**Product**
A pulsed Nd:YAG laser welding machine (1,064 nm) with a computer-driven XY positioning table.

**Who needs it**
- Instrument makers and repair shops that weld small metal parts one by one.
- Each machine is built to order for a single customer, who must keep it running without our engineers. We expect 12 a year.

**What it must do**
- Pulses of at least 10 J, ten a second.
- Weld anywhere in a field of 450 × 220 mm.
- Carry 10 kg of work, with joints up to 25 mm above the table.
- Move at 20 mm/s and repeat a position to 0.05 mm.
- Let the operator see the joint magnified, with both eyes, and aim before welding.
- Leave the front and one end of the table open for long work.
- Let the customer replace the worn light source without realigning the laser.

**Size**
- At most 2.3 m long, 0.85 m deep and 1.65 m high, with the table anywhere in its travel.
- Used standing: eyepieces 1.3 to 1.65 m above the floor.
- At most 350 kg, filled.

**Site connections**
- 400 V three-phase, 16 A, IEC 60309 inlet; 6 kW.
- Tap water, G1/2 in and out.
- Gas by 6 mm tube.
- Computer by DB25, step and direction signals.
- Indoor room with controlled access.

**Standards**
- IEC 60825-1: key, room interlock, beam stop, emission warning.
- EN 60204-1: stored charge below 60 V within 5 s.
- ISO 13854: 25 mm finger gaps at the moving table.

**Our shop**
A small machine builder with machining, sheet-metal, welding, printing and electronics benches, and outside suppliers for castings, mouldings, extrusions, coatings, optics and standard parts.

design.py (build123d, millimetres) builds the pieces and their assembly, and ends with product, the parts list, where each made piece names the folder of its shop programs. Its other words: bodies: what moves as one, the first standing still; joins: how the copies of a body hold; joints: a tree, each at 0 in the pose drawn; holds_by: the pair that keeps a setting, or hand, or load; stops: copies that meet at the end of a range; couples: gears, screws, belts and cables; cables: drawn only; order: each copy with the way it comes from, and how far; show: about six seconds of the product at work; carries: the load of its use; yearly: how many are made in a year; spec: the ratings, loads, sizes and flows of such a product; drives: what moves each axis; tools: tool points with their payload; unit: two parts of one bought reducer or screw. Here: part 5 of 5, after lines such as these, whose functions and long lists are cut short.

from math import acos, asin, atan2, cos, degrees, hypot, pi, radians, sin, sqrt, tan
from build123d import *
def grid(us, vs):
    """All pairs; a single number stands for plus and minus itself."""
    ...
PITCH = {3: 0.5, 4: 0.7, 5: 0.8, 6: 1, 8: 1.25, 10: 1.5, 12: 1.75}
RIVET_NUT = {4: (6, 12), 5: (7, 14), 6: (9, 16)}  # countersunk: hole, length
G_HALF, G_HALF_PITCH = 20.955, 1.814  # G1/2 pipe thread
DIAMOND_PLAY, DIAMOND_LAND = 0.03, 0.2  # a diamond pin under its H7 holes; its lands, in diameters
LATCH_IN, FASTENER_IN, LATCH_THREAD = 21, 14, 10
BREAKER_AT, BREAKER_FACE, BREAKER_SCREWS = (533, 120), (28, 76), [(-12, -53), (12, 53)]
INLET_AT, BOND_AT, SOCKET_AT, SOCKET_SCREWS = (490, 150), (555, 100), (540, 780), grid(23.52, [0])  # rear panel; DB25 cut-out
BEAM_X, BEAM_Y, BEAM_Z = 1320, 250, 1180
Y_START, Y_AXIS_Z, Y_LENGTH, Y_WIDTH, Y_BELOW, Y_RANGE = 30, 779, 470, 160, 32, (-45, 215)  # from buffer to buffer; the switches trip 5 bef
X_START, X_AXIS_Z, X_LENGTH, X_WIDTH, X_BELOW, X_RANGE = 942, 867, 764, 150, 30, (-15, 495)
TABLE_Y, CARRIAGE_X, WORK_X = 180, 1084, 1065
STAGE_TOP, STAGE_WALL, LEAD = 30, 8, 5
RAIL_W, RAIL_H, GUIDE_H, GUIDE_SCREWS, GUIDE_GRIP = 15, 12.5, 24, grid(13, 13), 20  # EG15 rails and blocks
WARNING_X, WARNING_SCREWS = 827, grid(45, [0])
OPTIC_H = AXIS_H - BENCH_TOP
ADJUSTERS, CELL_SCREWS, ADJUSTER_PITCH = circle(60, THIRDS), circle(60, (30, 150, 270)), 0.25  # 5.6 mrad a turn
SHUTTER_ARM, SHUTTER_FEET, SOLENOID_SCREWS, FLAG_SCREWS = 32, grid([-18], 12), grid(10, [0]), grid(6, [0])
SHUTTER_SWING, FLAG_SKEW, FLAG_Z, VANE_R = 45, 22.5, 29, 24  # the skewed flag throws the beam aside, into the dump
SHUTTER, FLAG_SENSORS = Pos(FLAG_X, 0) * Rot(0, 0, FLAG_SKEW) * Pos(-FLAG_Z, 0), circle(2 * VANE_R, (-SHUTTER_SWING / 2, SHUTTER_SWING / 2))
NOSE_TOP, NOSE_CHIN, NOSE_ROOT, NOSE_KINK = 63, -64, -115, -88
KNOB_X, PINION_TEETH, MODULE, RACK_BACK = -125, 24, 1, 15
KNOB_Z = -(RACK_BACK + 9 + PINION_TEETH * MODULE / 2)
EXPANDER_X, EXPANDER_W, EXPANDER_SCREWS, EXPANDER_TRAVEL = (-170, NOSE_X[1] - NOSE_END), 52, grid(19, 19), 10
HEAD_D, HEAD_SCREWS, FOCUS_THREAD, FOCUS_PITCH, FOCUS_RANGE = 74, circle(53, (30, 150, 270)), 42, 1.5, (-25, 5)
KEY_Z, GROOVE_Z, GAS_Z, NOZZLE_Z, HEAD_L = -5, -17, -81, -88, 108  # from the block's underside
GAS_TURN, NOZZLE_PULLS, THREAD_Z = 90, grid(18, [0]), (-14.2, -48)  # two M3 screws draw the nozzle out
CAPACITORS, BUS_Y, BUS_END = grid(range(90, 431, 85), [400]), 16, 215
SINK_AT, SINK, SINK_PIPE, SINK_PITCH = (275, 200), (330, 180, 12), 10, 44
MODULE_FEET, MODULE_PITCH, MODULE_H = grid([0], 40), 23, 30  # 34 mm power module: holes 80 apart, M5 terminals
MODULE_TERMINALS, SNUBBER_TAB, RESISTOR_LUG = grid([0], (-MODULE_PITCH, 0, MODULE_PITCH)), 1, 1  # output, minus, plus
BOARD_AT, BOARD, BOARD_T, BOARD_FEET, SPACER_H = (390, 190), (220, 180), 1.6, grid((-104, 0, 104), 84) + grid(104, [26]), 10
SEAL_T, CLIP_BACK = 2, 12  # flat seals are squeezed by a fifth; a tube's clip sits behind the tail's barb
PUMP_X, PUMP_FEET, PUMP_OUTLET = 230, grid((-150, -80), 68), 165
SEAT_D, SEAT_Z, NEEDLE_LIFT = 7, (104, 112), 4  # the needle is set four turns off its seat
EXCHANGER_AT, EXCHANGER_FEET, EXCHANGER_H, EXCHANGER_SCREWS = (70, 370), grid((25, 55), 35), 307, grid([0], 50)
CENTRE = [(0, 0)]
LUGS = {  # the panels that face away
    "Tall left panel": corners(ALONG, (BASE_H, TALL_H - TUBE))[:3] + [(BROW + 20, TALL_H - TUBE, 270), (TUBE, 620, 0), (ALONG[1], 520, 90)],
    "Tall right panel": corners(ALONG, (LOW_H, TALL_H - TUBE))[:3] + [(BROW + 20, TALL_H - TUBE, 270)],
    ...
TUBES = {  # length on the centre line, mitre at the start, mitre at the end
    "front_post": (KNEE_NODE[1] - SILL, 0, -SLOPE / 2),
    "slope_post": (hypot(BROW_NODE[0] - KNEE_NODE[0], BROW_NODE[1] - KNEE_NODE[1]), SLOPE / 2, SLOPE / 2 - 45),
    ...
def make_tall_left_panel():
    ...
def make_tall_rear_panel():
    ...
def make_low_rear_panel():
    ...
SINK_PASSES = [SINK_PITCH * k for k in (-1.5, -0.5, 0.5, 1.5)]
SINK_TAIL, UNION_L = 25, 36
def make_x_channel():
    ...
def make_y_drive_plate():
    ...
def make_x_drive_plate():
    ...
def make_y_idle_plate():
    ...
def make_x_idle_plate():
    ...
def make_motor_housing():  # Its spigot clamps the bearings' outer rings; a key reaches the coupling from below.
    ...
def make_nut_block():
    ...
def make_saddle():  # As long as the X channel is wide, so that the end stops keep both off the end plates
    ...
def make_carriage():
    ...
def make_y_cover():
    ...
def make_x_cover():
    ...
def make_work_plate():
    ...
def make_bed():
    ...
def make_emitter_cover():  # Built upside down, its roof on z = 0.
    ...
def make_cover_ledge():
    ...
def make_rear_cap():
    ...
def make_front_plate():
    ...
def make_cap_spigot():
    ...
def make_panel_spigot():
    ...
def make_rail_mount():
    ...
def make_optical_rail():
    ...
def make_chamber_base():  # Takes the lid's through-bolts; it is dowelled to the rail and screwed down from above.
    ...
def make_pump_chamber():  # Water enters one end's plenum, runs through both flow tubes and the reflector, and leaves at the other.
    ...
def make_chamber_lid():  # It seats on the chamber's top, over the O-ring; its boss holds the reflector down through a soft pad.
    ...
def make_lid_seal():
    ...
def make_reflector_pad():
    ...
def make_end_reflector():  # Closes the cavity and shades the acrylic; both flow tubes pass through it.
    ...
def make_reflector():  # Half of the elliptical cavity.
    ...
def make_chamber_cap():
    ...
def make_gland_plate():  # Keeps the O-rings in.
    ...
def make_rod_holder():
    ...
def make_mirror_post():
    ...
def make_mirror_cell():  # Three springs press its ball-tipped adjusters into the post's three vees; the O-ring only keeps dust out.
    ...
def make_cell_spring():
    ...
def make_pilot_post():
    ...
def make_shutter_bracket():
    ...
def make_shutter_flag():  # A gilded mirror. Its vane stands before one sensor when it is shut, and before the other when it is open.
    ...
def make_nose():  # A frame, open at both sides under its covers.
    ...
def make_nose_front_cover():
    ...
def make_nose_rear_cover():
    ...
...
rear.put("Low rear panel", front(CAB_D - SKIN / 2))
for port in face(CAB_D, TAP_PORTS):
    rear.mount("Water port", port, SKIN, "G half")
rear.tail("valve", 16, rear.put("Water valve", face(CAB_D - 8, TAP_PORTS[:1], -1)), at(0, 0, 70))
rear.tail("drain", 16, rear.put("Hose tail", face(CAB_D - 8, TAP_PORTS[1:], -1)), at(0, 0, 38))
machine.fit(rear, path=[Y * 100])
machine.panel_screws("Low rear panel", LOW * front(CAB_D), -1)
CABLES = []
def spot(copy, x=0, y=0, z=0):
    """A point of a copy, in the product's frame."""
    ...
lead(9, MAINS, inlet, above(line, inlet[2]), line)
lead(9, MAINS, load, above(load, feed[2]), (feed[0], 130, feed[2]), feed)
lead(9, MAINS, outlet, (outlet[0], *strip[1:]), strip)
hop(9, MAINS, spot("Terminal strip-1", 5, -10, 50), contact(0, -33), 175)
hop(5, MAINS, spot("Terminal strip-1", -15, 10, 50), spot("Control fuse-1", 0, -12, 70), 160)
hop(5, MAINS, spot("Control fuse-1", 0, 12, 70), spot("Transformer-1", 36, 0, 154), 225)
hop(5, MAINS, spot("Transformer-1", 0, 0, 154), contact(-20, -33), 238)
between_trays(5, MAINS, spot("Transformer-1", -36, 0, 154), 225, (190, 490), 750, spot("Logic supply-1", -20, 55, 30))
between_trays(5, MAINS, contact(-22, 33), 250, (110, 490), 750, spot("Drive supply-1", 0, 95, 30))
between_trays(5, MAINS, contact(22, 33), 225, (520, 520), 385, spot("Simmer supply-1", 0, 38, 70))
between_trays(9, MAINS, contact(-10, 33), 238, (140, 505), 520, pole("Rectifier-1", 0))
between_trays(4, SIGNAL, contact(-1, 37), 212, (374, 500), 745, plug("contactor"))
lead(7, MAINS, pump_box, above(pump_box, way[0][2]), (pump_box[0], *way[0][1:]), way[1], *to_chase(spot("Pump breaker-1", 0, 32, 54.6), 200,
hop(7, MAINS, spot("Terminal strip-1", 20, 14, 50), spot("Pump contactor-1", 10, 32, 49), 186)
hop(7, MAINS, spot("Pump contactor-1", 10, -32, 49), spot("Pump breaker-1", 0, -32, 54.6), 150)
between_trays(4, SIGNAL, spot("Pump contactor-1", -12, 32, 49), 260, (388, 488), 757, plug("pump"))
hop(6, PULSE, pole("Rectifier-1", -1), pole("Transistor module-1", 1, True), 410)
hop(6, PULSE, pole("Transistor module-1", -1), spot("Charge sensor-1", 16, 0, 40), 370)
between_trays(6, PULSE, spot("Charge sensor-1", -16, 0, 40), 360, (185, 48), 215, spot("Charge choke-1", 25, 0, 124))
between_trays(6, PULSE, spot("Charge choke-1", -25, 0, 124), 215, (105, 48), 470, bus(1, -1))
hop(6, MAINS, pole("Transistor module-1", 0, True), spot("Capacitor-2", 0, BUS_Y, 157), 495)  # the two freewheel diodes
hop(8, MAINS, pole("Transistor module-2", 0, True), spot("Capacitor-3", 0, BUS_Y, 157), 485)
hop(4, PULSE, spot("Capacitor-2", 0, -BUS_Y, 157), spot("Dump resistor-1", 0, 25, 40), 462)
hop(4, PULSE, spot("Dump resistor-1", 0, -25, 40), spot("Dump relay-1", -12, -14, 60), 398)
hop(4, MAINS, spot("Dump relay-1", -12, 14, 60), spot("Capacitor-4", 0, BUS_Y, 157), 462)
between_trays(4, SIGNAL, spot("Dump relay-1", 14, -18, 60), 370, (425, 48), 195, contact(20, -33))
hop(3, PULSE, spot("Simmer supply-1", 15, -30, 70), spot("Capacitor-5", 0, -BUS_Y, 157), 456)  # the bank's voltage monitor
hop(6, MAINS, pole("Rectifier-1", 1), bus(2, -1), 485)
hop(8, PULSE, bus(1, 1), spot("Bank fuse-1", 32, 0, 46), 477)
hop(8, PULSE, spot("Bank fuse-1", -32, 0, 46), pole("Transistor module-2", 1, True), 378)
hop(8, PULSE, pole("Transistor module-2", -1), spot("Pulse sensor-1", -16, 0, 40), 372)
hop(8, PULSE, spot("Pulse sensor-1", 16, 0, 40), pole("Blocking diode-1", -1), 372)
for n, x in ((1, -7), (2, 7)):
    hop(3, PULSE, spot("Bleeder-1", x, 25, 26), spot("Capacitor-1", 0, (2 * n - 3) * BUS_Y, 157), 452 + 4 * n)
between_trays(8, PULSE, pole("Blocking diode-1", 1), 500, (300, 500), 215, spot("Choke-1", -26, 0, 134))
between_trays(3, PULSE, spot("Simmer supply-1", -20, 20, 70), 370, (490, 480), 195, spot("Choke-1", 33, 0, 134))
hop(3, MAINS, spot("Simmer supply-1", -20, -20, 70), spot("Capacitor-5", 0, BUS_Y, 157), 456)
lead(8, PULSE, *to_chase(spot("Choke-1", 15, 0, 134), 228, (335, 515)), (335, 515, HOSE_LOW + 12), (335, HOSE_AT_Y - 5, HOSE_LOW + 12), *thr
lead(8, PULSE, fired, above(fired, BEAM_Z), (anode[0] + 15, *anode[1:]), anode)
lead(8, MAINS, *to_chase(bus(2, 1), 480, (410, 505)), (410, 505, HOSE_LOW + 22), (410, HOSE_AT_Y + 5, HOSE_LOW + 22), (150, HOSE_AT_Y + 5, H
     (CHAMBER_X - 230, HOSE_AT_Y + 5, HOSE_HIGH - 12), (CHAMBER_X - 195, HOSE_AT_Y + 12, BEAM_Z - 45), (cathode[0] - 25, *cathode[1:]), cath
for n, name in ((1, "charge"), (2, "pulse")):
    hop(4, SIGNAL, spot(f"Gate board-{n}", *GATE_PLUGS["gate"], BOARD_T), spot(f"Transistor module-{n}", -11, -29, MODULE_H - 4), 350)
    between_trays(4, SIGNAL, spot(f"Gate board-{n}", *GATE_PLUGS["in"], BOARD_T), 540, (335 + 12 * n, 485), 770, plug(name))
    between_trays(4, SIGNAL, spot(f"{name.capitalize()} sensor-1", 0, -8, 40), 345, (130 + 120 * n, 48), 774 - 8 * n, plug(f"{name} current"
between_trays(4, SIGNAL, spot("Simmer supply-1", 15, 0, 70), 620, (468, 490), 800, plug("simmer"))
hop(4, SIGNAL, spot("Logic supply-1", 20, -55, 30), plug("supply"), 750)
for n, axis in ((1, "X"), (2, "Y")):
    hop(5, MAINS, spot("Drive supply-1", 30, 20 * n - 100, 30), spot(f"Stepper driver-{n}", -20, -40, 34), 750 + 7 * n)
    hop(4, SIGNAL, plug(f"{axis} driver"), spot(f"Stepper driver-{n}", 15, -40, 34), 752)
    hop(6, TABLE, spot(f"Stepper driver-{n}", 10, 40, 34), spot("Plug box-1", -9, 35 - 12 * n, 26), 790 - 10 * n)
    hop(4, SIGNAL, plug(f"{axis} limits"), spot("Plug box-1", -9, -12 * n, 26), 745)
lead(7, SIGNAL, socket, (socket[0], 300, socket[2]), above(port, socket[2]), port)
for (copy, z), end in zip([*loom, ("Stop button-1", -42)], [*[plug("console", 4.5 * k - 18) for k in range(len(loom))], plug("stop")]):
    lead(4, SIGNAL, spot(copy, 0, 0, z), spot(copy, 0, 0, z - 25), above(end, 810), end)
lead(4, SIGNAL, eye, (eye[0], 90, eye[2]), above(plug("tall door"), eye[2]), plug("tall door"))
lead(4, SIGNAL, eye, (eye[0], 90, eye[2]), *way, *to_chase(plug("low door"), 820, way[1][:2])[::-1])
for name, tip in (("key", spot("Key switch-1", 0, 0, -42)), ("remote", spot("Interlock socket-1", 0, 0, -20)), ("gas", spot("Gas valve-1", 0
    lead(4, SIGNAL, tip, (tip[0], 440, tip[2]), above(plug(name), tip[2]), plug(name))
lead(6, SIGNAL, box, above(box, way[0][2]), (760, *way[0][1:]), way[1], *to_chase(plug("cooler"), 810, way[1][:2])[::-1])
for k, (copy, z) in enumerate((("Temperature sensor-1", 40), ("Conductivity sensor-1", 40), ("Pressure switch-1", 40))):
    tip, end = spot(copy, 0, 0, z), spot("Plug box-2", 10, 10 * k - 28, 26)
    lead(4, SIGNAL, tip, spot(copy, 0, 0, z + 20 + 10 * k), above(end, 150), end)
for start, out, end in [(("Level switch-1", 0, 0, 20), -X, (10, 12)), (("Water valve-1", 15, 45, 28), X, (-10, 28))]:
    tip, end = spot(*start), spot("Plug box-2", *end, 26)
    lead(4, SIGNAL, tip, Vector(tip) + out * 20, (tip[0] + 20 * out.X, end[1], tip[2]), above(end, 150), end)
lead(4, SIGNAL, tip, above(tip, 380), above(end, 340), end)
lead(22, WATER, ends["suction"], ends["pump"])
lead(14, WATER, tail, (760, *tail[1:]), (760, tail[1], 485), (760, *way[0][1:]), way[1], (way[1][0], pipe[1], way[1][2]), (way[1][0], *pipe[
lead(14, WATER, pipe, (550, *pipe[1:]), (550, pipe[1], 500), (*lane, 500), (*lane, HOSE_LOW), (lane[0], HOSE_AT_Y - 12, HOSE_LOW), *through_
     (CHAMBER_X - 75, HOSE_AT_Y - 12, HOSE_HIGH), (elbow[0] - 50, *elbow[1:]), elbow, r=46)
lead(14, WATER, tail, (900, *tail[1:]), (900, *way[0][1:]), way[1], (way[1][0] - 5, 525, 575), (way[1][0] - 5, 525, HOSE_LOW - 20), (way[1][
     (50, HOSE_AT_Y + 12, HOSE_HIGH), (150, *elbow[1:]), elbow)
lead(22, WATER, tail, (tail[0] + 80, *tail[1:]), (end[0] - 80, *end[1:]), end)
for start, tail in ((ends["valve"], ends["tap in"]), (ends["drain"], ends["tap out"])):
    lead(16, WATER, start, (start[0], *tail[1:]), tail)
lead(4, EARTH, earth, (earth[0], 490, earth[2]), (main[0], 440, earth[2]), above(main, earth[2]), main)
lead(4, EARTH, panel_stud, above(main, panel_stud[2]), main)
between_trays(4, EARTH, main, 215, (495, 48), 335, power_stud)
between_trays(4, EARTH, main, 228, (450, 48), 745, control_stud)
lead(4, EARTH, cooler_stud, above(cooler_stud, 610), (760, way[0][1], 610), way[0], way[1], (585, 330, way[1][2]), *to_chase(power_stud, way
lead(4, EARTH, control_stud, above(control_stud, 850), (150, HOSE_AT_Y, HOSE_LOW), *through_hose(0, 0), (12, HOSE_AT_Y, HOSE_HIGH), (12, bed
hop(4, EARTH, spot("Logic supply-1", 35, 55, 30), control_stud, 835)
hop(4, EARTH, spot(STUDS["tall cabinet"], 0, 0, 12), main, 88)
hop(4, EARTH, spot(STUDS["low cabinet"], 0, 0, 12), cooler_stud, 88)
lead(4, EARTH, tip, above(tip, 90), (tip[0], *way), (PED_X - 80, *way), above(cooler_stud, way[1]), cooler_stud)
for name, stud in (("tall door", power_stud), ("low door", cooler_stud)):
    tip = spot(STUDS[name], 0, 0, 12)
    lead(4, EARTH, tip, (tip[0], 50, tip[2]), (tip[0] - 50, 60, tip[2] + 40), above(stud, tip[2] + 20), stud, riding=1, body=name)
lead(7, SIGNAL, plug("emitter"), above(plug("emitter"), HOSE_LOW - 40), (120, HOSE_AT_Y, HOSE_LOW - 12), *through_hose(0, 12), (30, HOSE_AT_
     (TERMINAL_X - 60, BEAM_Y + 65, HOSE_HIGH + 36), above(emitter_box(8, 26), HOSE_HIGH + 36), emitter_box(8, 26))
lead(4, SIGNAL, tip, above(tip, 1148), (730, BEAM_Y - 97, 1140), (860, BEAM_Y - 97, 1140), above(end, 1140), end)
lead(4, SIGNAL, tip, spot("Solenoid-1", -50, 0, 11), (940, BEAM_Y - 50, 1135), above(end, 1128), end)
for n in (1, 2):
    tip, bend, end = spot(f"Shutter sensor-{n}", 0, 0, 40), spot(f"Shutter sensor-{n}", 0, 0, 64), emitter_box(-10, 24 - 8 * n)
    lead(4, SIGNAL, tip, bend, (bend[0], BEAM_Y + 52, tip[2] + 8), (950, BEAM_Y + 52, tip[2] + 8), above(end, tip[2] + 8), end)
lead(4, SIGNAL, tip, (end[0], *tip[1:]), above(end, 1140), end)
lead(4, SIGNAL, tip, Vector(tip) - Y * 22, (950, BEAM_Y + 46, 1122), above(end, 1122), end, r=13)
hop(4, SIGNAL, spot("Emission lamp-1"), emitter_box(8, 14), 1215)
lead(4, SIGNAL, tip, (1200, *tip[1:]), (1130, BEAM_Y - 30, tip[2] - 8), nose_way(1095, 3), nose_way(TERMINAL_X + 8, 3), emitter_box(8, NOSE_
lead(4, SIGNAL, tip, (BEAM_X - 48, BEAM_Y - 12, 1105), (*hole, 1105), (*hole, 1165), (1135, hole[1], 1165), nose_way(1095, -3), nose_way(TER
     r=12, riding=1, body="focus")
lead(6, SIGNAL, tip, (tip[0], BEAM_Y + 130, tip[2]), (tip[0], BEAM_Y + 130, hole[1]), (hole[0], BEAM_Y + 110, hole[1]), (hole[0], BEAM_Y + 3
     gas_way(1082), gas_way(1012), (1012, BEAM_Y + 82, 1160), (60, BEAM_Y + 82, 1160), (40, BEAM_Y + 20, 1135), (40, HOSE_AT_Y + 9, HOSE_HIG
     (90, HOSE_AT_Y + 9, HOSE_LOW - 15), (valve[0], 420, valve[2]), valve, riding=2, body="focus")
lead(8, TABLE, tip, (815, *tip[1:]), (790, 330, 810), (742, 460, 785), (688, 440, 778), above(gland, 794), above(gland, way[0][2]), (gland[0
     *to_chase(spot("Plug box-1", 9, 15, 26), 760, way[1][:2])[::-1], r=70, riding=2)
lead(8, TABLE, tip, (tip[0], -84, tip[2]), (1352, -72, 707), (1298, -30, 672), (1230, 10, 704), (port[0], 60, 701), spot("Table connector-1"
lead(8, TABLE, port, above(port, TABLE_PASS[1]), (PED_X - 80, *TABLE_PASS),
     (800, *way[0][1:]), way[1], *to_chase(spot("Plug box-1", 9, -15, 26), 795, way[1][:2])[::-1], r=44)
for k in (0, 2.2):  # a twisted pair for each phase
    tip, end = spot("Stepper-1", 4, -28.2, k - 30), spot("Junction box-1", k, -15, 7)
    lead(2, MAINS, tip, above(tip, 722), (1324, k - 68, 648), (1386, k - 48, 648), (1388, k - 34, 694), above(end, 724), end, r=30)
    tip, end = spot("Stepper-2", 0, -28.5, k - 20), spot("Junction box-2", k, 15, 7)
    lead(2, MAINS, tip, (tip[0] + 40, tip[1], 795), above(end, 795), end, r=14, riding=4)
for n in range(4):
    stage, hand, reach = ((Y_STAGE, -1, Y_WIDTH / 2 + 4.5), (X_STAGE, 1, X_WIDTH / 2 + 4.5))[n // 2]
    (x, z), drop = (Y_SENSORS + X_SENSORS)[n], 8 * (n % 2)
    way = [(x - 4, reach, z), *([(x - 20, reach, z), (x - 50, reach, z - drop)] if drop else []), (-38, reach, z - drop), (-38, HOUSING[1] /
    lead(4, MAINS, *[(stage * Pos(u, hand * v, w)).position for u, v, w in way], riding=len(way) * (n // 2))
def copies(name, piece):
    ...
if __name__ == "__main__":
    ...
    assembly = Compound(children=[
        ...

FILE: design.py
        *copies("Y rail", make_y_rail()),  # Y rail
        *copies("Cap screw M4x14", make_cap_screw(4, 14)),  # Cap screw M4x14
        *copies("Profile block", make_profile_block()),  # Profile block
        *copies("Y drive plate", make_y_drive_plate()),  # Y drive plate
        *copies("Cap screw M4x30", make_cap_screw(4, 30)),  # Cap screw M4x30
        *copies("Thrust outer", make_thrust_outer()),  # Thrust outer
        *copies("Thrust inner", make_thrust_inner()),  # Thrust inner
        *copies("Y ball screw", make_y_ball_screw()),  # Y ball screw
        *copies("Ball nut", make_ball_nut()),  # Ball nut
        *copies("Nut block", make_nut_block()),  # Nut block
        *copies("Cap screw M5x20", make_cap_screw(5, 20)),  # Cap screw M5x20
        *copies("Tail inner", make_tail_inner()),  # Tail inner
        *copies("Tail outer", make_tail_outer()),  # Tail outer
        *copies("Bearing nut", make_bearing_nut()),  # Bearing nut
        *copies("Y idle plate", make_y_idle_plate()),  # Y idle plate
        *copies("End stop", make_end_stop()),  # End stop
        *copies("Motor housing", make_motor_housing()),  # Motor housing
        *copies("Cap screw M5x60", make_cap_screw(5, 60)),  # Cap screw M5x60
        *copies("Coupling", make_coupling()),  # Coupling
        *copies("Stepper", make_stepper()),  # Stepper
        *copies("Stepper rotor", make_stepper_rotor()),  # Stepper rotor
        *copies("Cap screw M4x12", make_cap_screw(4, 12)),  # Cap screw M4x12
        *copies("Junction box", make_junction_box()),  # Junction box
        *copies("Cap screw M3x20", make_cap_screw(3, 20)),  # Cap screw M3x20
        *copies("Limit switch", make_limit_switch()),  # Limit switch
        *copies("Oil plug", make_oil_plug()),  # Oil plug
        *copies("Saddle", make_saddle()),  # Saddle
        *copies("Cap screw M4x25", make_cap_screw(4, 25)),  # Cap screw M4x25
        *copies("Sunk screw M5x16", make_sunk_screw(5, 16)),  # Sunk screw M5x16
        *copies("Sunk screw M6x20", make_sunk_screw(6, 20)),  # Sunk screw M6x20
        *copies("Y cover", make_y_cover()),  # Y cover
        *copies("Dowel 5x16", make_dowel(5, 16)),  # Dowel 5x16
        *copies("Diamond pin 5x16", make_diamond_pin(5, 16, 8.5)),  # Diamond pin 5x16
        *copies("X channel", make_x_channel()),  # X channel
        *copies("Profile rail", make_profile_rail()),  # Profile rail
        *copies("X drive plate", make_x_drive_plate()),  # X drive plate
        *copies("X ball screw", make_x_ball_screw()),  # X ball screw
        *copies("X idle plate", make_x_idle_plate()),  # X idle plate
        *copies("Carriage", make_carriage()),  # Carriage
        *copies("Glide pad", make_glide_pad()),  # Glide pad
        *copies("X cover", make_x_cover()),  # X cover
        *copies("Work plate", make_work_plate()),  # Work plate
        *copies("Sunk screw M6x25", make_sunk_screw(6, 25)),  # Sunk screw M6x25
        *copies("Chamber base", make_chamber_base()),  # Chamber base
        *copies("Pump chamber", make_pump_chamber()),  # Pump chamber
        *copies("Thread insert", make_thread_insert()),  # Thread insert
        *copies("Reflector", make_reflector()),  # Reflector
        *copies("End reflector", make_end_reflector()),  # End reflector
        *copies("Flow tube", make_flow_tube()),  # Flow tube
        *copies("Reflector pad", make_reflector_pad()),  # Reflector pad
        *copies("Lid seal", make_lid_seal()),  # Lid seal
        *copies("Chamber lid", make_chamber_lid()),  # Chamber lid
        *copies("Plain washer M6", make_plain_washer()),  # Plain washer M6
        *copies("Cap screw M6x90", make_cap_screw(6, 90)),  # Cap screw M6x90
        *copies("Laser rod", make_laser_rod()),  # Laser rod
        *copies("Rod holder", make_rod_holder()),  # Rod holder
        *copies("O ring 44x2", make_o_ring(44, 2)),  # O ring 44x2
        *copies("Chamber cap", make_chamber_cap()),  # Chamber cap
        *copies("Flashlamp", make_flashlamp()),  # Flashlamp
        *copies("O ring 10x2", make_o_ring(10, 2)),  # O ring 10x2
        *copies("Gland plate", make_gland_plate()),  # Gland plate
        *copies("Lamp connector", make_lamp_connector()),  # Lamp connector
        *copies("Optical rail", make_optical_rail()),  # Optical rail
        *copies("Cap screw M6x25", make_cap_screw(6, 25)),  # Cap screw M6x25
        *copies("Dust bellows", make_dust_bellows()),  # Dust bellows
        *copies("Mirror post", make_mirror_post()),  # Mirror post
        *copies("Vee pad", make_vee_pad()),  # Vee pad
        *copies("O ring 24x3", make_o_ring(24, 3)),  # O ring 24x3
        *copies("Mirror cell", make_mirror_cell()),  # Mirror cell
        *copies("Fine adjuster", make_fine_adjuster()),  # Fine adjuster
        *copies("Lock nut M6 fine", make_lock_nut(6)),  # Lock nut M6 fine
        *copies("Cell spring", make_cell_spring()),  # Cell spring
        *copies("Cap screw M4x40", make_cap_screw(4, 40)),  # Cap screw M4x40
        *copies("Rear mirror", make_rear_mirror()),  # Rear mirror
        *copies("Small ring", make_small_ring()),  # Small ring
        *copies("Output mirror", make_output_mirror()),  # Output mirror
        *copies("Pilot post", make_pilot_post()),  # Pilot post
        *copies("Pilot laser", make_pilot_laser()),  # Pilot laser
        *copies("Set screw M4x8", make_set_screw(4, 8)),  # Set screw M4x8
        *copies("Steering mirror", make_steering_mirror()),  # Steering mirror
        *copies("Beam combiner", make_beam_combiner()),  # Beam combiner
        *copies("Cap screw M5x30", make_cap_screw(5, 30)),  # Cap screw M5x30
        *copies("Shutter bracket", make_shutter_bracket()),  # Shutter bracket
        *copies("Solenoid", make_solenoid()),  # Solenoid
        *copies("Solenoid armature", make_solenoid_armature()),  # Solenoid armature
        *copies("Button screw M3x8", make_button_screw(3, 8)),  # Button screw M3x8
        *copies("Shutter flag", make_shutter_flag()),  # Shutter flag
        *copies("Shutter sensor", make_shutter_sensor()),  # Shutter sensor
        *copies("Cap screw M4x10", make_cap_screw(4, 10)),  # Cap screw M4x10
        *copies("Expander body", make_expander_body()),  # Expander body
        *copies("Lens slider", make_lens_slider()),  # Lens slider
        *copies("Diverging lens", make_diverging_lens()),  # Diverging lens
        *copies("Rack", make_rack()),  # Rack
        *copies("Cap screw M3x10", make_cap_screw(3, 10)),  # Cap screw M3x10
        *copies("Pinion", make_pinion()),  # Pinion
        *copies("Knob shaft", make_knob_shaft()),  # Knob shaft
        *copies("Wave washer", make_wave_washer()),  # Wave washer
        *copies("E clip", make_e_clip()),  # E clip
        *copies("Set screw M4x5", make_set_screw(4, 5)),  # Set screw M4x5
        *copies("Collimating lens", make_collimating_lens()),  # Collimating lens
        *copies("O ring 35x2.5", make_o_ring(35, 2.5)),  # O ring 35x2.5
        *copies("Fold paddle", make_fold_paddle()),  # Fold paddle
        *copies("Fold mirror", make_fold_mirror()),  # Fold mirror
        *copies("Fold flange", make_fold_flange()),  # Fold flange
        *copies("Sunk screw M5x20", make_sunk_screw(5, 20)),  # Sunk screw M5x20
        *copies("Mirror block", make_mirror_block()),  # Mirror block
        *copies("O ring 80x3", make_o_ring(80, 3)),  # O ring 80x3
        *copies("Cap screw M4x16", make_cap_screw(4, 16)),  # Cap screw M4x16
        *copies("Set screw M3x10", make_set_screw(3, 10)),  # Set screw M3x10
        *copies("Head mount", make_head_mount()),  # Head mount
        *copies("Focus ring", make_focus_ring()),  # Focus ring
        *copies("Set screw M4x6", make_set_screw(4, 6)),  # Set screw M4x6
        *copies("Lens barrel", make_lens_barrel()),  # Lens barrel
        *copies("Large ring", make_large_ring()),  # Large ring
        *copies("Focus lens", make_focus_lens()),  # Focus lens
        *copies("Cover glass", make_cover_glass()),  # Cover glass
        *copies("Gas nozzle", make_gas_nozzle()),  # Gas nozzle
        *copies("O ring 42x2", make_o_ring(42, 2)),  # O ring 42x2
        *copies("Gas fitting", make_gas_fitting()),  # Gas fitting
        *copies("Gas plug", make_gas_plug()),  # Gas plug
        *copies("Set screw M4x16", make_set_screw(4, 16)),  # Set screw M4x16
        *copies("Lamp holder", make_lamp_holder()),  # Lamp holder
        *copies("Work lamp", make_work_lamp()),  # Work lamp
        *copies("Viewing shutter", make_viewing_shutter()),  # Viewing shutter
        *copies("Microscope body", make_microscope_body()),  # Microscope body
        *copies("Microscope head", make_microscope_head()),  # Microscope head
        *copies("Zoom knob", make_zoom_knob()),  # Zoom knob
        *copies("Set screw M6x25", make_set_screw(6, 25)),  # Set screw M6x25
        *copies("Nose", make_nose()),  # Nose
        *copies("Nose front cover", make_nose_front_cover()),  # Nose front cover
        *copies("Sunk screw M3x8", make_sunk_screw(3, 8)),  # Sunk screw M3x8
        *copies("Nose rear cover", make_nose_rear_cover()),  # Nose rear cover
        *copies("Tube grommet", make_tube_grommet()),  # Tube grommet
        *copies("Expander knob", make_expander_knob()),  # Expander knob
        *copies("Bed", make_bed()),  # Bed
        *copies("Cap screw M10x25", make_cap_screw(10, 25)),  # Cap screw M10x25
        *copies("Igniter", make_igniter()),  # Igniter
        *copies("Beam dump", make_beam_dump()),  # Beam dump
        *copies("Cover sensor", make_cover_sensor()),  # Cover sensor
        *copies("Lock nut M12", make_lock_nut(12)),  # Lock nut M12
        *copies("Rail mount", make_rail_mount()),  # Rail mount
        *copies("Cap screw M8x50", make_cap_screw(8, 50)),  # Cap screw M8x50
        *copies("Front plate", make_front_plate()),  # Front plate
        *copies("Dowel 5x40", make_dowel(5, 40)),  # Dowel 5x40
        *copies("Rear cap", make_rear_cap()),  # Rear cap
        *copies("Cap spigot", make_cap_spigot()),  # Cap spigot
        *copies("Cap screw M6x50", make_cap_screw(6, 50)),  # Cap screw M6x50
        *copies("Cover ledge", make_cover_ledge()),  # Cover ledge
        *copies("Emitter cover", make_emitter_cover()),  # Emitter cover
        *copies("Emission lamp", make_emission_lamp()),  # Emission lamp
        *copies("Tall left panel", make_tall_left_panel()),  # Tall left panel
        *copies("Panel spigot", make_panel_spigot()),  # Panel spigot
        *copies("Hose", make_hose()),  # Hose
        *copies("Hose clip", make_hose_clip()),  # Hose clip
        *copies("Tall rear panel", make_tall_rear_panel()),  # Tall rear panel
        *copies("Mains inlet", make_mains_inlet()),  # Mains inlet
        *copies("Computer socket", make_computer_socket()),  # Computer socket
        *copies("Key switch", make_key_switch()),  # Key switch
        *copies("Interlock socket", make_interlock_socket()),  # Interlock socket
        *copies("Gas valve", make_gas_valve()),  # Gas valve
        *copies("Low rear panel", make_low_rear_panel()),  # Low rear panel
        *copies("Water port", make_water_port()),  # Water port
        *copies("Water valve", make_water_valve()),  # Water valve
        *copies("Hose tail", make_hose_tail()),  # Hose tail
    ])


# ======== The product ========
def thread(male, d, pitch, start, end, spots=CENTRE):
    """Threads along z, one at each spot."""
    return [{"male": male, "d": d, "pitch": pitch or PITCH[d], "from": [x, y, start], "to": [x, y, end]} for x, y in spots]


def male(d, pitch, start, end):
    return thread(True, d, pitch, start, end)


def female(d, pitch, start, end, spots=CENTRE):
    return thread(False, d, pitch, start, end, spots)


def made(material, finish, *names):
    return {name: {"folder": name.lower().replace(" ", "_"), "material": material, "finish": finish} for name in names}


def unit(name, finish, grams, threads=None, material=None, **words):
    return {"bought": name, "finish": finish, "grams": grams, **({"threads": threads} if threads else {}), **({"material": material} if material else {}), **words}


def standard(prefix, norm, finish):
    return {name: {"bought": f"{norm} {name.split()[-1]}", "finish": finish} for name in PLACES if name.startswith(prefix)}


BLACK, WHITE, GREY, DARK = "#1d1c30 paint", "#eeecf2 paint", "#b4bec4 paint", "black anodised aluminium"
STEEL, SHEET, ALLOY, SOFT_ALLOY = "mild steel S235", "steel DC01", "aluminium 6061-T6", "aluminium 5052-H32"
STEPPER = "stepper motor NEMA 23, round frame, 1.8 deg, 3 A, 1.3 N m"
BALL_SCREW = "ball screw SFU1605 with flanged nut and wipers, ends machined"
MICROSCOPE = "stereo microscope head MBS-10 with magnification drum"
SOLENOID = "rotary solenoid 24 V 8 W, 45 deg, with return spring"
RESTRICTOR = "needle valve cartridge G1/2, spindle of 1 mm pitch in a packed gland"
WORK_LAMP = "LED microscope illuminator 24 V 2 W on an M6 stud"
LATCH, FASTENER = "quarter-turn latch with wing, stops and detent", "quarter-turn latch with slotted head, stops and detent"
LOCK_NUTS = {"M6": (6, 0.75), "M6 fine": (6, ADJUSTER_PITCH), "M8": (8, 1), "M10": (10, 1), "M12": (12, 1), "M20": (20, 1.5), "M22": (22, 1), "G half": (G_HALF, G_HALF_PITCH)}
PROBE = male(10, 1, 0, -11)

PIECES = {
    **made(STEEL, BLACK, *[name.replace("_", " ").capitalize() for name in TUBES], "Tie sleeve", "Gusset", "Stud gusset", "Bed bearer", "Door stop", "Breaker plate", "Console frame", "Pedestal top"),
    **made(SHEET, WHITE, *LUGS, "Partition", "Pedestal upper panel", "Pedestal lower panel", "Access panel", "Tall door", "Low door"),
    **made(SHEET, "zinc steel", "Mains tray", "Power tray", "Control tray", "Cooler base", "Exchanger bracket", "Shutter bracket"),
    **made(SOFT_ALLOY, WHITE, "Blank panel", "Control panel", "Emitter cover", "Nose front cover", "Nose rear cover"),
    **made(ALLOY, WHITE, "Nose", "Mirror block", "Fold flange"),
    **made(ALLOY, BLACK, "Rear cap", "Front plate"),
    **made(ALLOY, "aluminium", "Sink base", "Sink top", "Riser", "Y drive plate", "X drive plate", "Y idle plate", "X idle plate", "Motor housing", "Nut block", "Work plate", "Cap spigot", "Panel spigot",
           "Cover ledge", "Optical rail", "Chamber base", "Expander knob", "Head mount", "Lens barrel"),
    **made(ALLOY, DARK, "Saddle", "Carriage", "Mirror post", "Mirror cell", "Pilot post", "Expander body", "Fold paddle"),
    **made("aluminium 6063-T6", "aluminium", "X channel", "Bed"),
    **made("aluminium 6063-T6", DARK, "Y channel"),
    **made(STEEL, "blackened steel", "Sub plate"),
    **made(SHEET, BLACK, "Y cover"),
    **made("stainless steel 304", "stainless steel", "X cover"),
    **made("copper", "gold", "Shutter flag"),
    **made("brass C260", "gold", "End reflector"),
    **made("spring steel", "steel", "Cell spring"),
    **made("stainless steel 303", "stainless steel", "Rod holder", "Knob shaft", "Rail mount"),
    **made("brass C360", "brass", "Door bush", "Lens slider"),
    **made("brass C360", "chrome", "Focus ring"),
    **made("brass C360", "gold", "Reflector"),
    **made("copper", "copper", "Bus bar", "Gas nozzle"),
    **made("stainless steel 316", "stainless steel", "Sink pipe"),
    **made("PP", "#e6e4d8 plastic", "Tank floor", "Tank wall", "Tank port wall", "Tank end", "Tank lid"),
    **made("acrylic", "clear", "Pump chamber", "Chamber lid"),
    **made("acetal (POM)", "white plastic", "Chamber cap", "Gland plate", "Manifold"),
    **made("silicone", "#b5482f rubber", "Reflector pad"),
    **made("FR4", "green plastic", "Control board", "Gate board"),
    **standard("Cap screw", "ISO4762", "stainless steel"), **standard("Button screw", "ISO7380", "stainless steel"), **standard("Pan screw", "ISO7045", "blackened steel"),

    **standard("Sunk screw", "ISO10642", "stainless steel"), **standard("Sunk screw M3", "ISO10642", WHITE), **standard("Set screw", "ISO4026", "blackened steel"),
    **standard("Nut M", "ISO4032", "zinc steel"), **standard("Plain washer", "ISO7089", "stainless steel"), **standard("Dowel", "ISO2338", "blackened steel"), **standard("O ring", "ORING", "black rubber"),
    "Panel stud": {"bought": "STUD M4x10"}, "Thread insert": {"bought": "INSERT M4x8"}, "E clip": {"bought": "DIN6799 5"},
    "Tail inner": {"bought": "BEARING 6000"}, "Tail outer": {"bought": "BEARING 6000"},
    **{f"Lock nut {size}": unit(f"panel lock nut, thread {d:g} x {pitch:g}", "nickel", round(d * d / 70, 1), female(d, pitch, 0, 2 + d // 10), "brass") for size, (d, pitch) in LOCK_NUTS.items()},
    **{f"Rivet nut M{m}": unit(f"knurled countersunk rivet nut M{m}", "zinc steel", m - 2, female(m, 0, 0, -length), "steel") for m, (_, length) in RIVET_NUT.items()},
    **{f"Diamond pin {d}x16": unit(f"diamond locating pin {d - DIAMOND_PLAY:g} x 16, straight, hardened and ground", "blackened steel", grams, material="steel") for d, grams in ((3, 0.7), (5, 1.9))},
    # Cabinets and console
    "Thrust washer": unit("thrust washer 8 x 14 x 1", "black plastic", 0.2, material="PA6"),
    "Weld stud": unit("flanged earthing weld stud M4 x 12", "copper", 2.4, material="steel"),
    "Board spacer": unit("hexagon spacer M3 x 10, male and female", "brass", 2, male(3, 0, 0, -6) + female(3, 0, SPACER_H, 3), "brass"),
    "Washer": unit("large washer ISO 7093, M6", "zinc steel", 2.8, material="steel"),
    "Toothed washer": unit("toothed lock washer DIN 6798, M6", "zinc steel", 0.3, material="steel"),
    "Earthing washer": unit("toothed lock washer DIN 6798, M4", "zinc steel", 0.1, material="steel"),
    "Key switch": unit("key switch 22 mm, 24 V 3 A, key free only when off", "chrome", 70, male(22, 1, 0, -14)),
    "Interlock socket": unit("panel socket M20, 2-pole 50 V 6 A, with plug", "black plastic", 20, male(20, 1.5, 0, -20)),
    "Gas valve": unit("bulkhead solenoid valve M20, 24 V 2 W, push-in ports for 6 tube", "black plastic", 130, male(20, 1.5, 0, 16)),
    "Earth stud": unit("earth stud M6", "brass", 14, male(6, 0, 0, -11), "brass"),
    "Tube insert": unit("threaded insert M12 for square tube 30 x 2", "black plastic", 30, female(12, 0, -3, 25), "PA6"),
    "Levelling foot": unit("levelling foot M12 x 40", "blackened steel", 52, male(12, 0, 6, 45), "steel"),
    "Grommet": unit("open grommet for a 60 hole", "black rubber", 12, material="rubber EPDM"),
    "Tube grommet": unit("open grommet, bore 6, for a 10 hole", "black rubber", 0.7, material="rubber EPDM"),
    "Latch housing": unit(LATCH, "chrome", 10, male(LATCH_THREAD, 1, 0, -22)), "Latch wing": unit(LATCH, "chrome", 15, female(4, 0, -32, -22.5)),
    "Fastener housing": unit(FASTENER, "blackened steel", 9, male(LATCH_THREAD, 1, 0, -22)), "Fastener head": unit(FASTENER, "blackened steel", 10, female(4, 0, -32, -22.5)),
    "Latch cam": unit("latch cam 32 with lead-in ramps, for a 6 square", "zinc steel", 6, material="steel"),
    "Pedestal knob": unit("fluted knob 20 with stud M4 x 15", "black plastic", 7, male(4, 0, 0, -15)),
    "Breaker": unit("main switch and circuit breaker, 3-pole 400 V 16 A", "#a01838 plastic", 620, female(4, 0, 0, -8, BREAKER_SCREWS)),
    "Mains inlet": unit("mains inlet IEC 60309, 400 V 16 A, 5-pole", "red plastic", 160),
    "Computer socket": unit("D-sub socket DB25", "zinc steel", 12, female(3, 0, 0, -4, SOCKET_SCREWS)),
    "Stop button": unit("emergency stop button 22 mm, two break contacts, 24 V 3 A", "#e8205a plastic", 60, male(22, 1, 0, -14)),
    "Start button": unit("illuminated push button 22 mm, 24 V 3 A", "#6a1838 plastic", 40, male(22, 1, 0, -14)),
    "Digit switch": unit("snap-in BCD thumbwheel switch with diodes, 24 V 0.1 A", "#c8c8d8 plastic", 5, material="PA6"),
    "Toggle switch": unit("miniature toggle switch, 24 V 3 A", "chrome", 5, male(6, 0.75, 0, 8)),
    "Indicator": unit("LED indicator 6 mm, 5 V 10 mA", "#401828 plastic", 2, male(6, 0.75, 0, -16)),
    "Cable gland": unit("cable gland M20 with bend relief", "#dcdad4 plastic", 14, male(20, 1.5, 0, -10), "PA6"),
    "Oil plug": unit("blanking plug for a 16 hole", "black rubber", 4, material="rubber NBR"),
    "Table connector": unit("panel socket M20 with keyed right-angle plug and cord grip, 8-pole 50 V 6 A", "#c4c8cc plastic", 22, male(20, 1.5, 0, -20)),
    "Hose": unit("flexible conduit, bore 50", "#1d1c30 rubber", 320, material="rubber EPDM"),
    "Hose clip": unit("worm-drive hose clip 50 to 70", "blackened steel", 22, material="steel"),
    # Lamp supply and controls
    "Transformer": unit("control transformer 400 V to 230 V, 1000 VA", "dark grey paint", 14000),
    "Choke": unit("pulse choke 100 uH, 350 A peak", "dark grey paint", 8000),
    "Charge choke": unit("charging choke 2 mH, 15 A", "dark grey paint", 5500),
    "Pump breaker": unit("motor protection switch 400 V, 1 to 1.6 A, with rail clip", "grey plastic", 260),
    "Dump resistor": unit("aluminium-housed pulse resistor 47 ohm 150 W, 3 kJ", "aluminium", 240),
    "Dump relay": unit("DC contactor, normally closed, 800 V 50 A, coil 24 V 2 W", "black plastic", 380),
    "Mains filter": unit("mains filter, 3-phase 400 V 16 A", "zinc steel", 1300),
    "Din rail": unit("mounting rail EN 60715, 35 x 7.5", "zinc steel", 105, material="steel"),
    "Contactor": unit("contactor, 4-pole 400 V 25 A, coil 24 V 5 W, with rail clip", "light grey plastic", 520),
    "Control fuse": unit("fuse holder, 2-pole 400 V 4 A, with rail clip", "white plastic", 130),
    "Terminal strip": unit("terminal block, 10-way 400 V 32 A, with rail clip", "grey plastic", 110),
    "Capacitor": unit("electrolytic capacitor 2700 uF 630 V, screw terminals, stud M12", "#24408c plastic", 900, male(12, 0, 0, -16) + female(5, 0, 149, 139, grid([0], BUS_Y))),
    "Can washer": unit("insulating shoulder washer for a 76 can with stud M12", "white plastic", 12, material="PA6"),
    "Can nut": unit("insulating cap nut M12 with flange", "white plastic", 5, female(12, 0, 0, 12), "PA6"),
    "Snubber": unit("film snubber capacitor 4.7 uF 1000 V, tabs 23 apart", "#d8b030 plastic", 105),
    "Snubber resistor": unit("resistor 220 kohm 5 W 1000 V, M5 lugs 23 apart", "green plastic", 6),
    "Blocking diode": unit("diode module 1600 V 160 A, 34 mm package", "white plastic", 165),
    "Bank fuse": unit("semiconductor fuse 80 A 700 V DC in a covered holder", "light grey plastic", 210),
    "Charge sensor": unit("Hall current transducer 15 A, 5 V, 40 mV an A, reinforced insulation", "#2c5c9c plastic", 60),
    "Pulse sensor": unit("Hall current transducer 400 A, 5 V, 1.6 mV an A, reinforced insulation", "#2c5c9c plastic", 110),
    "Pump contactor": unit("contactor, 3-pole 400 V 6 A, coil 24 V 2 W, with rail clip", "light grey plastic", 230),
    "Rectifier": unit("three-phase rectifier module 1200 V 60 A", "black plastic", 260),
    "Transistor module": unit("IGBT chopper module 1200 V with its freewheel diode, 400 A pulsed", "white plastic", 180, female(5, 0, MODULE_H, MODULE_H - 10.5, MODULE_TERMINALS[1:])),
    "Simmer supply": unit("simmer supply module, input 230 V, 0.5 A 100 W, with isolated voltage monitor and lamp-lit output", "aluminium", 600),
    "Bleeder": unit("aluminium-housed resistor 4700 ohm 100 W", "brass", 115),
    "Stepper driver": unit("microstep driver 20 to 50 V, 4.2 A peak", "black paint", 280),
    "Drive supply": unit("power supply 230 V to 36 V, 9.7 A", "aluminium", 760),
    "Logic supply": unit("power supply 230 V to 24 V, 4.5 A", "aluminium", 340),
    "Igniter": unit("series igniter, 20 kV pulse, 350 A", "#5a2c20 plastic", 750),
    "Plug box": unit("distribution box with keyed sockets, 50 V 6 A", "grey plastic", 90),
    # Cooler
    "Pump": unit("magnetic-drive water pump 400 V 370 W, 30 l/min at 3 bar, PP head", "#2c5c9c paint", 8500, male(G_HALF, G_HALF_PITCH, PUMP_OUTLET, PUMP_OUTLET + 12)),
    "Pressure switch": unit("pressure switch 24 V, M10 x 1", "stainless steel", 50, PROBE),
    "Temperature sensor": unit("temperature sensor Pt1000 5 V, M10 x 1", "stainless steel", 45, PROBE),
    "Conductivity sensor": unit("conductivity sensor 5 V, M10 x 1", "stainless steel", 45, PROBE),
    "Restrictor bonnet": unit(RESTRICTOR, "stainless steel", 70, male(G_HALF, G_HALF_PITCH, 0, -12)), "Restrictor needle": unit(RESTRICTOR, "stainless steel", 35),
    "Pipe union": unit("twin-ferrule compression union for 10 pipe, with hose tail", "stainless steel", 55, material="stainless steel 316"),
    "Flow switch": unit("flow switch 24 V, G1/2, with hose tail", "black plastic", 120, male(G_HALF, G_HALF_PITCH, 0, -12)),
    "Water filter": unit("suction filter cartridge on a G1/2 bulkhead elbow", "white plastic", 280, male(G_HALF, G_HALF_PITCH, 0, 18), "PP"),
    "Deioniser": unit("deioniser cup with resin bag on a G1/2 bulkhead elbow", "#c89840 plastic", 900, male(G_HALF, G_HALF_PITCH, 0, 18), "PP"),
    "Level switch": unit("float switch 24 V, M10 x 1", "white plastic", 15, male(10, 1, 0, 20), "PP"),
    "Filler cap": unit("vented plug with pull knob for a 50 hole", "blue rubber", 55, material="rubber EPDM"),
    "Heat exchanger": unit("nickel-brazed plate heat exchanger, 24 plates, with hose tails", "stainless steel", 2600, female(6, 0, 0, 10, EXCHANGER_SCREWS) + female(G_HALF, G_HALF_PITCH, EXCHANGER_INLET[2], 60, [EXCHANGER_INLET[:2]]), "stainless steel 316"),
    "Water port": unit("bulkhead nipple G1/2", "brass", 100, male(G_HALF, G_HALF_PITCH, 0, -20), "brass"),
    "Hose tail": unit("hose tail 13 with G1/2 socket", "brass", 45, female(G_HALF, G_HALF_PITCH, 0, 14), "brass"),
    **{f"Tube clip {d}": unit(f"ear clip for {d} tube", "stainless steel", 2, material="stainless steel") for d in (14, 16, 22)},
    **{f"Flat seal {size}": unit(f"flat sealing washer {size}x{SEAL_T}", "black rubber", 1, material="rubber EPDM") for size in ("21x34", "10x20")},
    "Water valve": unit("solenoid valve G1/2, 24 V 6 W", "brass", 380, female(G_HALF, G_HALF_PITCH, 0, 14)),
    # Stages
    "Stepper": unit(STEPPER, "#ccd4dc paint", 720), "Stepper rotor": unit(STEPPER, "steel", 250),
    "Coupling": unit("bellows coupling 6.35 to 10 with clamp hubs", "aluminium", 30, material="aluminium"),
    "Y ball screw": unit(BALL_SCREW, "steel", 680, male(12, 1, -32, -19), "steel"), "X ball screw": unit(BALL_SCREW, "steel", 1140, male(12, 1, -32, -19), "steel"),
    "Ball nut": unit(BALL_SCREW, "steel", 190, material="steel"),
    "Bearing nut": unit("self-locking bearing nut M12 x 1", "blackened steel", 13, female(12, 1, 0, 8), "steel"),
    "Thrust outer": unit("angular-contact ball bearing 7001, sealed, paired", "steel", 15, material="steel"), "Thrust inner": unit("angular-contact ball bearing 7001, sealed, paired", "steel", 7, material="steel"),
    "Y rail": unit("linear guide rail EGR15U, hardened and ground", "steel", 570, material="steel"),
    "End stop": unit("steel stop pillar 12 x 26 with a 4 mm urethane pad, stud M4", "blackened steel", 26, male(4, 0, 0, -6), "steel"),
    "Profile rail": unit("linear guide rail EGR15U, hardened and ground", "steel", 930, material="steel"),
    "Profile block": unit("linear ball guide block EGH15CA, preloaded, with wipers", "steel", 150, female(4, 0, GUIDE_H, GUIDE_H - 6.5, GUIDE_SCREWS)),
    "Glide pad": unit("self-adhesive hard felt glide 20 x 44 x 1", "grey felt", 0.4, material="felt"),
    "Buffer": unit("rubber buffer 15 x 25 with stud M4", "black rubber", 7, male(4, 0, 0, -6)),
    "Limit switch": unit("inductive proximity sensor M8 x 16, 24 V, range 2.5 on steel and 1 on aluminium", "blackened steel", 6, male(8, 1, 0, 16)),
    "Door sensor": unit("inductive proximity sensor M8 x 32, 24 V 0.2 A, PNP, range 2", "nickel", 10, male(8, 1, 0, 32)),
    "Junction box": unit("junction box with keyed sockets and cord grip, 50 V 6 A", "#dcdce4 plastic", 30),
    # Optics
    "Laser rod": unit("Nd:YAG rod 6.3 x 100, coated", "#d8b0e0 plastic", 14, material="glass"),
    "Flashlamp": unit("xenon flashlamp, water-cooled, arc 90, 500 V", "clear", 25, material="glass"),
    "Lamp connector": unit("push-on lamp terminal for a 5 pin, insulated", "white plastic", 12),
    "Flow tube": unit("flow tube 15 x 1.5 of UV-absorbing quartz, centreless ground to h11", "clear", 15, material="glass"),
    "Water elbow": unit("swivel elbow M10 x 1 with hose tail", "white plastic", 8, male(10, 1, 0, -9), "PP"),
    "Dust bellows": unit("dust bellows with cuffs", "black rubber", 20, material="silicone"),
    "Rear mirror": unit("laser mirror 25 x 6, full reflector for 1064 nm", "clear", 7, material="glass"),
    "Output mirror": unit("laser mirror 25 x 6, half reflector for 1064 nm", "clear", 7, material="glass"),
    "Diverging lens": unit("plano-concave lens 25, f -75", "clear", 6, material="glass"),
    "Collimating lens": unit("plano-convex lens 40, f 160", "clear", 19, material="glass"),
    "Focus lens": unit("focusing lens 40, f 90", "clear", 19, material="glass"),
    "Cover glass": unit("protective glass 40 x 2", "clear", 6, material="glass"),
    "Fold mirror": unit("dichroic mirror 50 x 6, 45 deg, 1064 nm", "clear", 26, material="glass"),
    "Viewing shutter": unit("liquid-crystal viewing shutter 24 V with IR and UV filters", "#406858 plastic", 28, material="glass"),
    "Small ring": unit("lens locking ring M27 x 1", DARK, 2, male(27, 1, 0, 3), "aluminium"),
    "Large ring": unit("lens locking ring M42 x 1", DARK, 3, male(42, 1, 0, 3), "aluminium"),
    "Pilot laser": unit("red pilot laser module 12 x 36, 5 V 1 mW", "brass", 18),
    "Steering mirror": unit("adjustable mirror 12.7 on a post", DARK, 30, female(5, 0, -OPTIC_H, 12 - OPTIC_H)),
    "Beam combiner": unit("adjustable dichroic plate 25 on a post, passes 1064 nm and reflects red", DARK, 35, female(5, 0, -OPTIC_H, 12 - OPTIC_H)),
    "Beam dump": unit("beam dump with graphite cone for 1064 nm, on a post", DARK, 520, material="aluminium"),
    "Vee pad": unit("hardened vee pad 8 x 3 for kinematic mounts", "steel", 1, material="steel"),
    "Fine adjuster": unit("fine adjustment screw M6 x 0.25 with hardened ball tip", "stainless steel", 5, male(6, ADJUSTER_PITCH, 1.5, 24), "stainless steel"),
    "Lid seal": unit("O-ring 90 x 2", "black rubber", 1, material="rubber EPDM"),
    "Shutter sensor": unit("inductive proximity sensor M8 x 40, 24 V, NPN, range 2 on all metals", "nickel", 12, male(8, 1, 0, 40)),
    "Cover sensor": unit("inductive proximity sensor M12 x 35, 24 V 0.2 A, PNP, range 4 on steel and 1.6 on aluminium", "nickel", 22, male(12, 1, 0, 35)),
    "Solenoid": unit(SOLENOID, "zinc steel", 110, female(3, 0, 0, 7, SOLENOID_SCREWS)), "Solenoid armature": unit(SOLENOID, "steel", 22, female(3, 0, FLAG_Z, 23, FLAG_SCREWS)),
    "Rack": unit("gear rack, module 1, 10 x 10, drilled", "steel", 30, material="steel"),
    "Wave washer": unit("wave spring washer 6.4 x 12 of 0.2 strip, 1.2 high when free", "steel", 0.2, material="spring steel", flexible=True),
    "Pinion": unit("spur gear, module 1, 24 teeth, with hub", "brass", 44, [{"male": False, "d": 4, "pitch": 0.7, "from": [8, 0, 10], "to": [3, 0, 10]}], "brass"),
    "Gas fitting": unit("push-in fitting M5 for 6 tube", "nickel", 5, male(5, 0, 0, -6), "brass"),
    "Gas plug": unit("blanking plug M5 with seal", "blackened steel", 8, male(5, 0, 0, -6), "steel"),
    "Emission lamp": unit("LED warning lamp 24 V 2 W, opal", "white plastic", 70, female(4, 0, 0, 8, WARNING_SCREWS)),
    "Lamp holder": unit(WORK_LAMP, "#8c969c paint", 60, [{"male": True, "d": 6, "pitch": 1, "from": [0, 0, 0], "to": [-6, 0, 0]}]), "Work lamp": unit(WORK_LAMP, BLACK, 60),
    "Microscope body": unit(MICROSCOPE, GREY, 900), "Microscope head": unit(MICROSCOPE, BLACK, 950), "Zoom knob": unit(MICROSCOPE, "#1d1c38 plastic", 150),
}
PIECES["Lens barrel"]["threads"] = male(FOCUS_THREAD, FOCUS_PITCH, *THREAD_Z)
PIECES["Focus ring"]["threads"] = female(FOCUS_THREAD, FOCUS_PITCH, -26.2, -46)

KNOB_FEED = pi * PINION_TEETH * MODULE / 360  # mm a degree
THRUST = 2 * pi * 0.9 * 1000 / LEAD  # newtons for each N m at the motor

product = {
    "name": "Nd:YAG laser machine with XY positioning table",
    "yearly": 12,
    "pieces": PIECES,
    "bodies": BODIES,
    "joins": JOINS,
    "joints": [
        {"name": "Y", "type": "slide", "on": "frame", "moves": "saddle", "at": [BEAM_X, TABLE_Y, Y_AXIS_Z], "axis": [0, 1, 0], "range": Y_RANGE},
        {"name": "X", "type": "slide", "on": "saddle", "moves": "table", "at": [CARRIAGE_X, TABLE_Y, X_AXIS_Z], "axis": [1, 0, 0], "range": X_RANGE},
        {"name": "Y screw", "type": "hinge", "on": "frame", "moves": "Y screw", "at": [BEAM_X, Y_START - 12, Y_AXIS_Z], "axis": [0, 1, 0]},
        {"name": "X screw", "type": "hinge", "on": "saddle", "moves": "X screw", "at": [X_START - 12, TABLE_Y, X_AXIS_Z], "axis": [1, 0, 0]},
        {"name": "focus ring", "type": "hinge", "on": "frame", "moves": "focus ring", "at": [BEAM_X, BEAM_Y, BEAM_Z + NOSE_CHIN + GROOVE_Z], "axis": [0, 0, -1], "range": [360 * z / FOCUS_PITCH for z in FOCUS_RANGE]},
        {"name": "focus", "type": "slide", "on": "frame", "moves": "focus", "at": [BEAM_X, BEAM_Y, BEAM_Z + NOSE_CHIN + KEY_Z], "axis": [0, 0, 1], "range": FOCUS_RANGE},
        {"name": "expander knob", "type": "hinge", "on": "frame", "moves": "expander knob", "at": [BEAM_X + KNOB_X, BEAM_Y, BEAM_Z + KNOB_Z], "axis": [0, 1, 0],
         "range": [-EXPANDER_TRAVEL / KNOB_FEED, EXPANDER_TRAVEL / KNOB_FEED], "holds_by": ["Wave washer-1", "Expander body-1"]},
        {"name": "expander", "type": "slide", "on": "frame", "moves": "expander", "at": [BEAM_X + KNOB_X, BEAM_Y, BEAM_Z], "axis": [1, 0, 0], "range": [-EXPANDER_TRAVEL, EXPANDER_TRAVEL]},
        {"name": "shutter", "type": "hinge", "on": "frame", "moves": "shutter", "at": spot("Solenoid-1", 0, 0, 16), "axis": tuple(Plane(SHUTTER).x_dir), "range": [0, SHUTTER_SWING]},
        {"name": "zoom", "type": "hinge", "on": "frame", "moves": "zoom", "at": tuple(PLACES["Zoom knob"][0].position), "axis": [0, 1, 0], "holds_by": ["Microscope body-1", "Zoom knob-1"]},
        {"name": "restrictor", "type": "screw", "on": "frame", "moves": "restrictor", "at": spot("Restrictor bonnet-1"), "axis": [0, 0, 1], "pitch": 1, "range": [-360 * NEEDLE_LIFT, 360 * NEEDLE_LIFT],
         "holds_by": ["Restrictor bonnet-1", "Restrictor needle-1"]},
        *DOOR_JOINTS,
    ],
    "stops": [
        *[{"joint": "Y", "at": end, "between": ["Saddle-1", f"End stop-{n}"]} for end, n in zip(Y_RANGE, (1, 3))],
        *[{"joint": "X", "at": end, "between": ["Carriage-1", f"End stop-{n}"]} for end, n in zip(X_RANGE, (5, 7))],
        {"joint": "restrictor", "at": -360 * NEEDLE_LIFT, "between": ["Restrictor needle-1", "Manifold-1"]},
    ],
    "couples": [
        {"follows": "Y screw", "drive": "Y", "ratio": -360 / LEAD, "between": ["Y ball screw-1", "Ball nut-1"], "unit": True},
        {"follows": "X screw", "drive": "X", "ratio": -360 / LEAD, "between": ["X ball screw-1", "Ball nut-2"], "unit": True},
        {"follows": "focus", "drive": "focus ring", "ratio": FOCUS_PITCH / 360, "between": ["Lens barrel-1", "Focus ring-1"]},
        {"follows": "expander", "drive": "expander knob", "ratio": KNOB_FEED, "between": ["Rack-1", "Pinion-1"]},
    ],
    "drives": [  # the steppers give 0.8 N m at 300 rpm and hold 1.3
        {"joint": "Y", "by": ["Stepper-1", "Stepper rotor-1"], "rated": round(0.8 * THRUST), "peak": round(1.3 * THRUST), "speed": 25},
        {"joint": "X", "by": ["Stepper-2", "Stepper rotor-2"], "rated": round(0.8 * THRUST), "peak": round(1.3 * THRUST), "speed": 25},
        {"joint": "shutter", "by": ["Solenoid-1", "Solenoid armature-1"], "rated": 0.03, "peak": 0.06, "speed": 1500},
    ],
    "tools": [{"on": "Work plate-1", "at": [WORK_X, TABLE_Y, WORK_Z], "payload_kg": 10}],
    "carries": [{"on": ["Work plate-1"], "newtons": 100}],

    # Rails
    #   400 V three-phase, 16 A: inlet, filter, breaker, terminal strip; through the contactor to the rectifier (8 A); through its own contactor and breaker to the pump (1.1 A)
    #   230 V, 4.3 A: control fuse and transformer; to the logic supply, and through the contactor's fourth pole to the drive and simmer supplies
    #   540 V DC, 622 at most: rectifier; charge transistor, current sensor and choke bring the 13.5 mF, 630 V bank to 450 V. A comparator holds the current between 10.3 and 13 A;
    #     another, on the simmer supply's monitor, stops the charge and drops the contactor at 480 V, or if its lead is off
    #   250 V, 290 A pulses on 16 mm2: bank, fuse, pulse transistor, current sensor, blocking diode, choke, igniter, lamp. A comparator holds them between 257 and 325 A;
    #     5 ms at 12 Hz are 4.4 kW, and 13 J of beam each. The snubber keeps the turn-off under 580 V, 220 kohm across each snubber empties it, and the diode keeps the simmer supply off the bank
    #   36 V, 9.7 A: drive supply to both stepper drivers.  24 V, 4.5 A, minus earthed: logic supply to the control board (fuse 2 A), which makes 5 V, 0.5 A
    # Loads and inputs
    #   X and Y motors, 3 A: drivers 1 and 2 (4.2 A), plug box 1, table cable (0.75 mm2), junction box. No brakes or encoders: steps are counted
    #   four limit switches: junction box, table cable, plug box 1, plugs "X limits" and "Y limits"; gates on the board block the steps toward a tripped one
    #   shutter and its two sensors, cover sensor, viewing shutter, pilot, work lamp, emission lamp, igniter trigger: plug "emitter", cable in the hose, plug box 3
    #   flow, pressure, temperature, conductivity, level, water valve: plug "cooler", plug box 2.  Gas valve: "gas".  Pump contactor: "pump"
    #   gates: "charge" and "pulse", a gate board each, with reinforced insulation.  Current sensors: "charge current", "pulse current"
    #   stop button, key, the room's interlock, both doors and the emitter's cover: in series with the relay that feeds contactor, dump relay, shutter and igniter; they block both gates,
    #   cut lamp supply and drives and drop the shutter, and the dump resistor takes the bank under 60 V in 1.3 s. Only the button also stops the pump; its other contact is an input of the processor
    "cables": CABLES,
    "order": machine.steps,
    "show": [
        {"move": {"X": 255, "Y": 70}, "seconds": 1.2},
        {"move": {"focus ring": -4800, "expander knob": 35, "zoom": 60}, "seconds": 0.8},
        {"move": {"X": 60, "Y": -35}, "seconds": 0.7},
        {"move": {"shutter": SHUTTER_SWING}, "light": True, "seconds": 0.2},
        {"move": {"X": 470}, "seconds": 1.2, "steady": True},
        {"move": {"Y": 200}, "seconds": 0.7, "steady": True},
        {"move": {"X": 60}, "seconds": 1.2, "steady": True},
        {"move": {"Y": -35}, "seconds": 0.7, "steady": True},
        {"move": {"shutter": 0}, "light": False, "seconds": 0.2},
        {"move": {"X": 0, "Y": 0, "focus ring": 0, "expander knob": 0, "zoom": 0}, "seconds": 0.6},
    ],
    "spec": {"grams": 300000, "volts": 400, "watts": 6000,
             "flows": [{"of": "water", "bar": 3, "in": spot("Manifold-1", 0, 0, 25), "out": spot("Water elbow-1", -23, 0, 18), "open": {"restrictor": 0}, "shut": {"restrictor": -360 * NEEDLE_LIFT}},
                       {"of": "water", "bar": 3, "in": spot("Water elbow-2", -23, 0, 18), "out": spot("Water elbow-3", -23, 0, 18)},
                       {"of": "water", "bar": 3, **{mouth: spot("Sink pipe-1", SINK[0] / 2 + SINK_TAIL, y) for mouth, y in zip(("in", "out"), SINK_PASSES[::3])}}]},
}
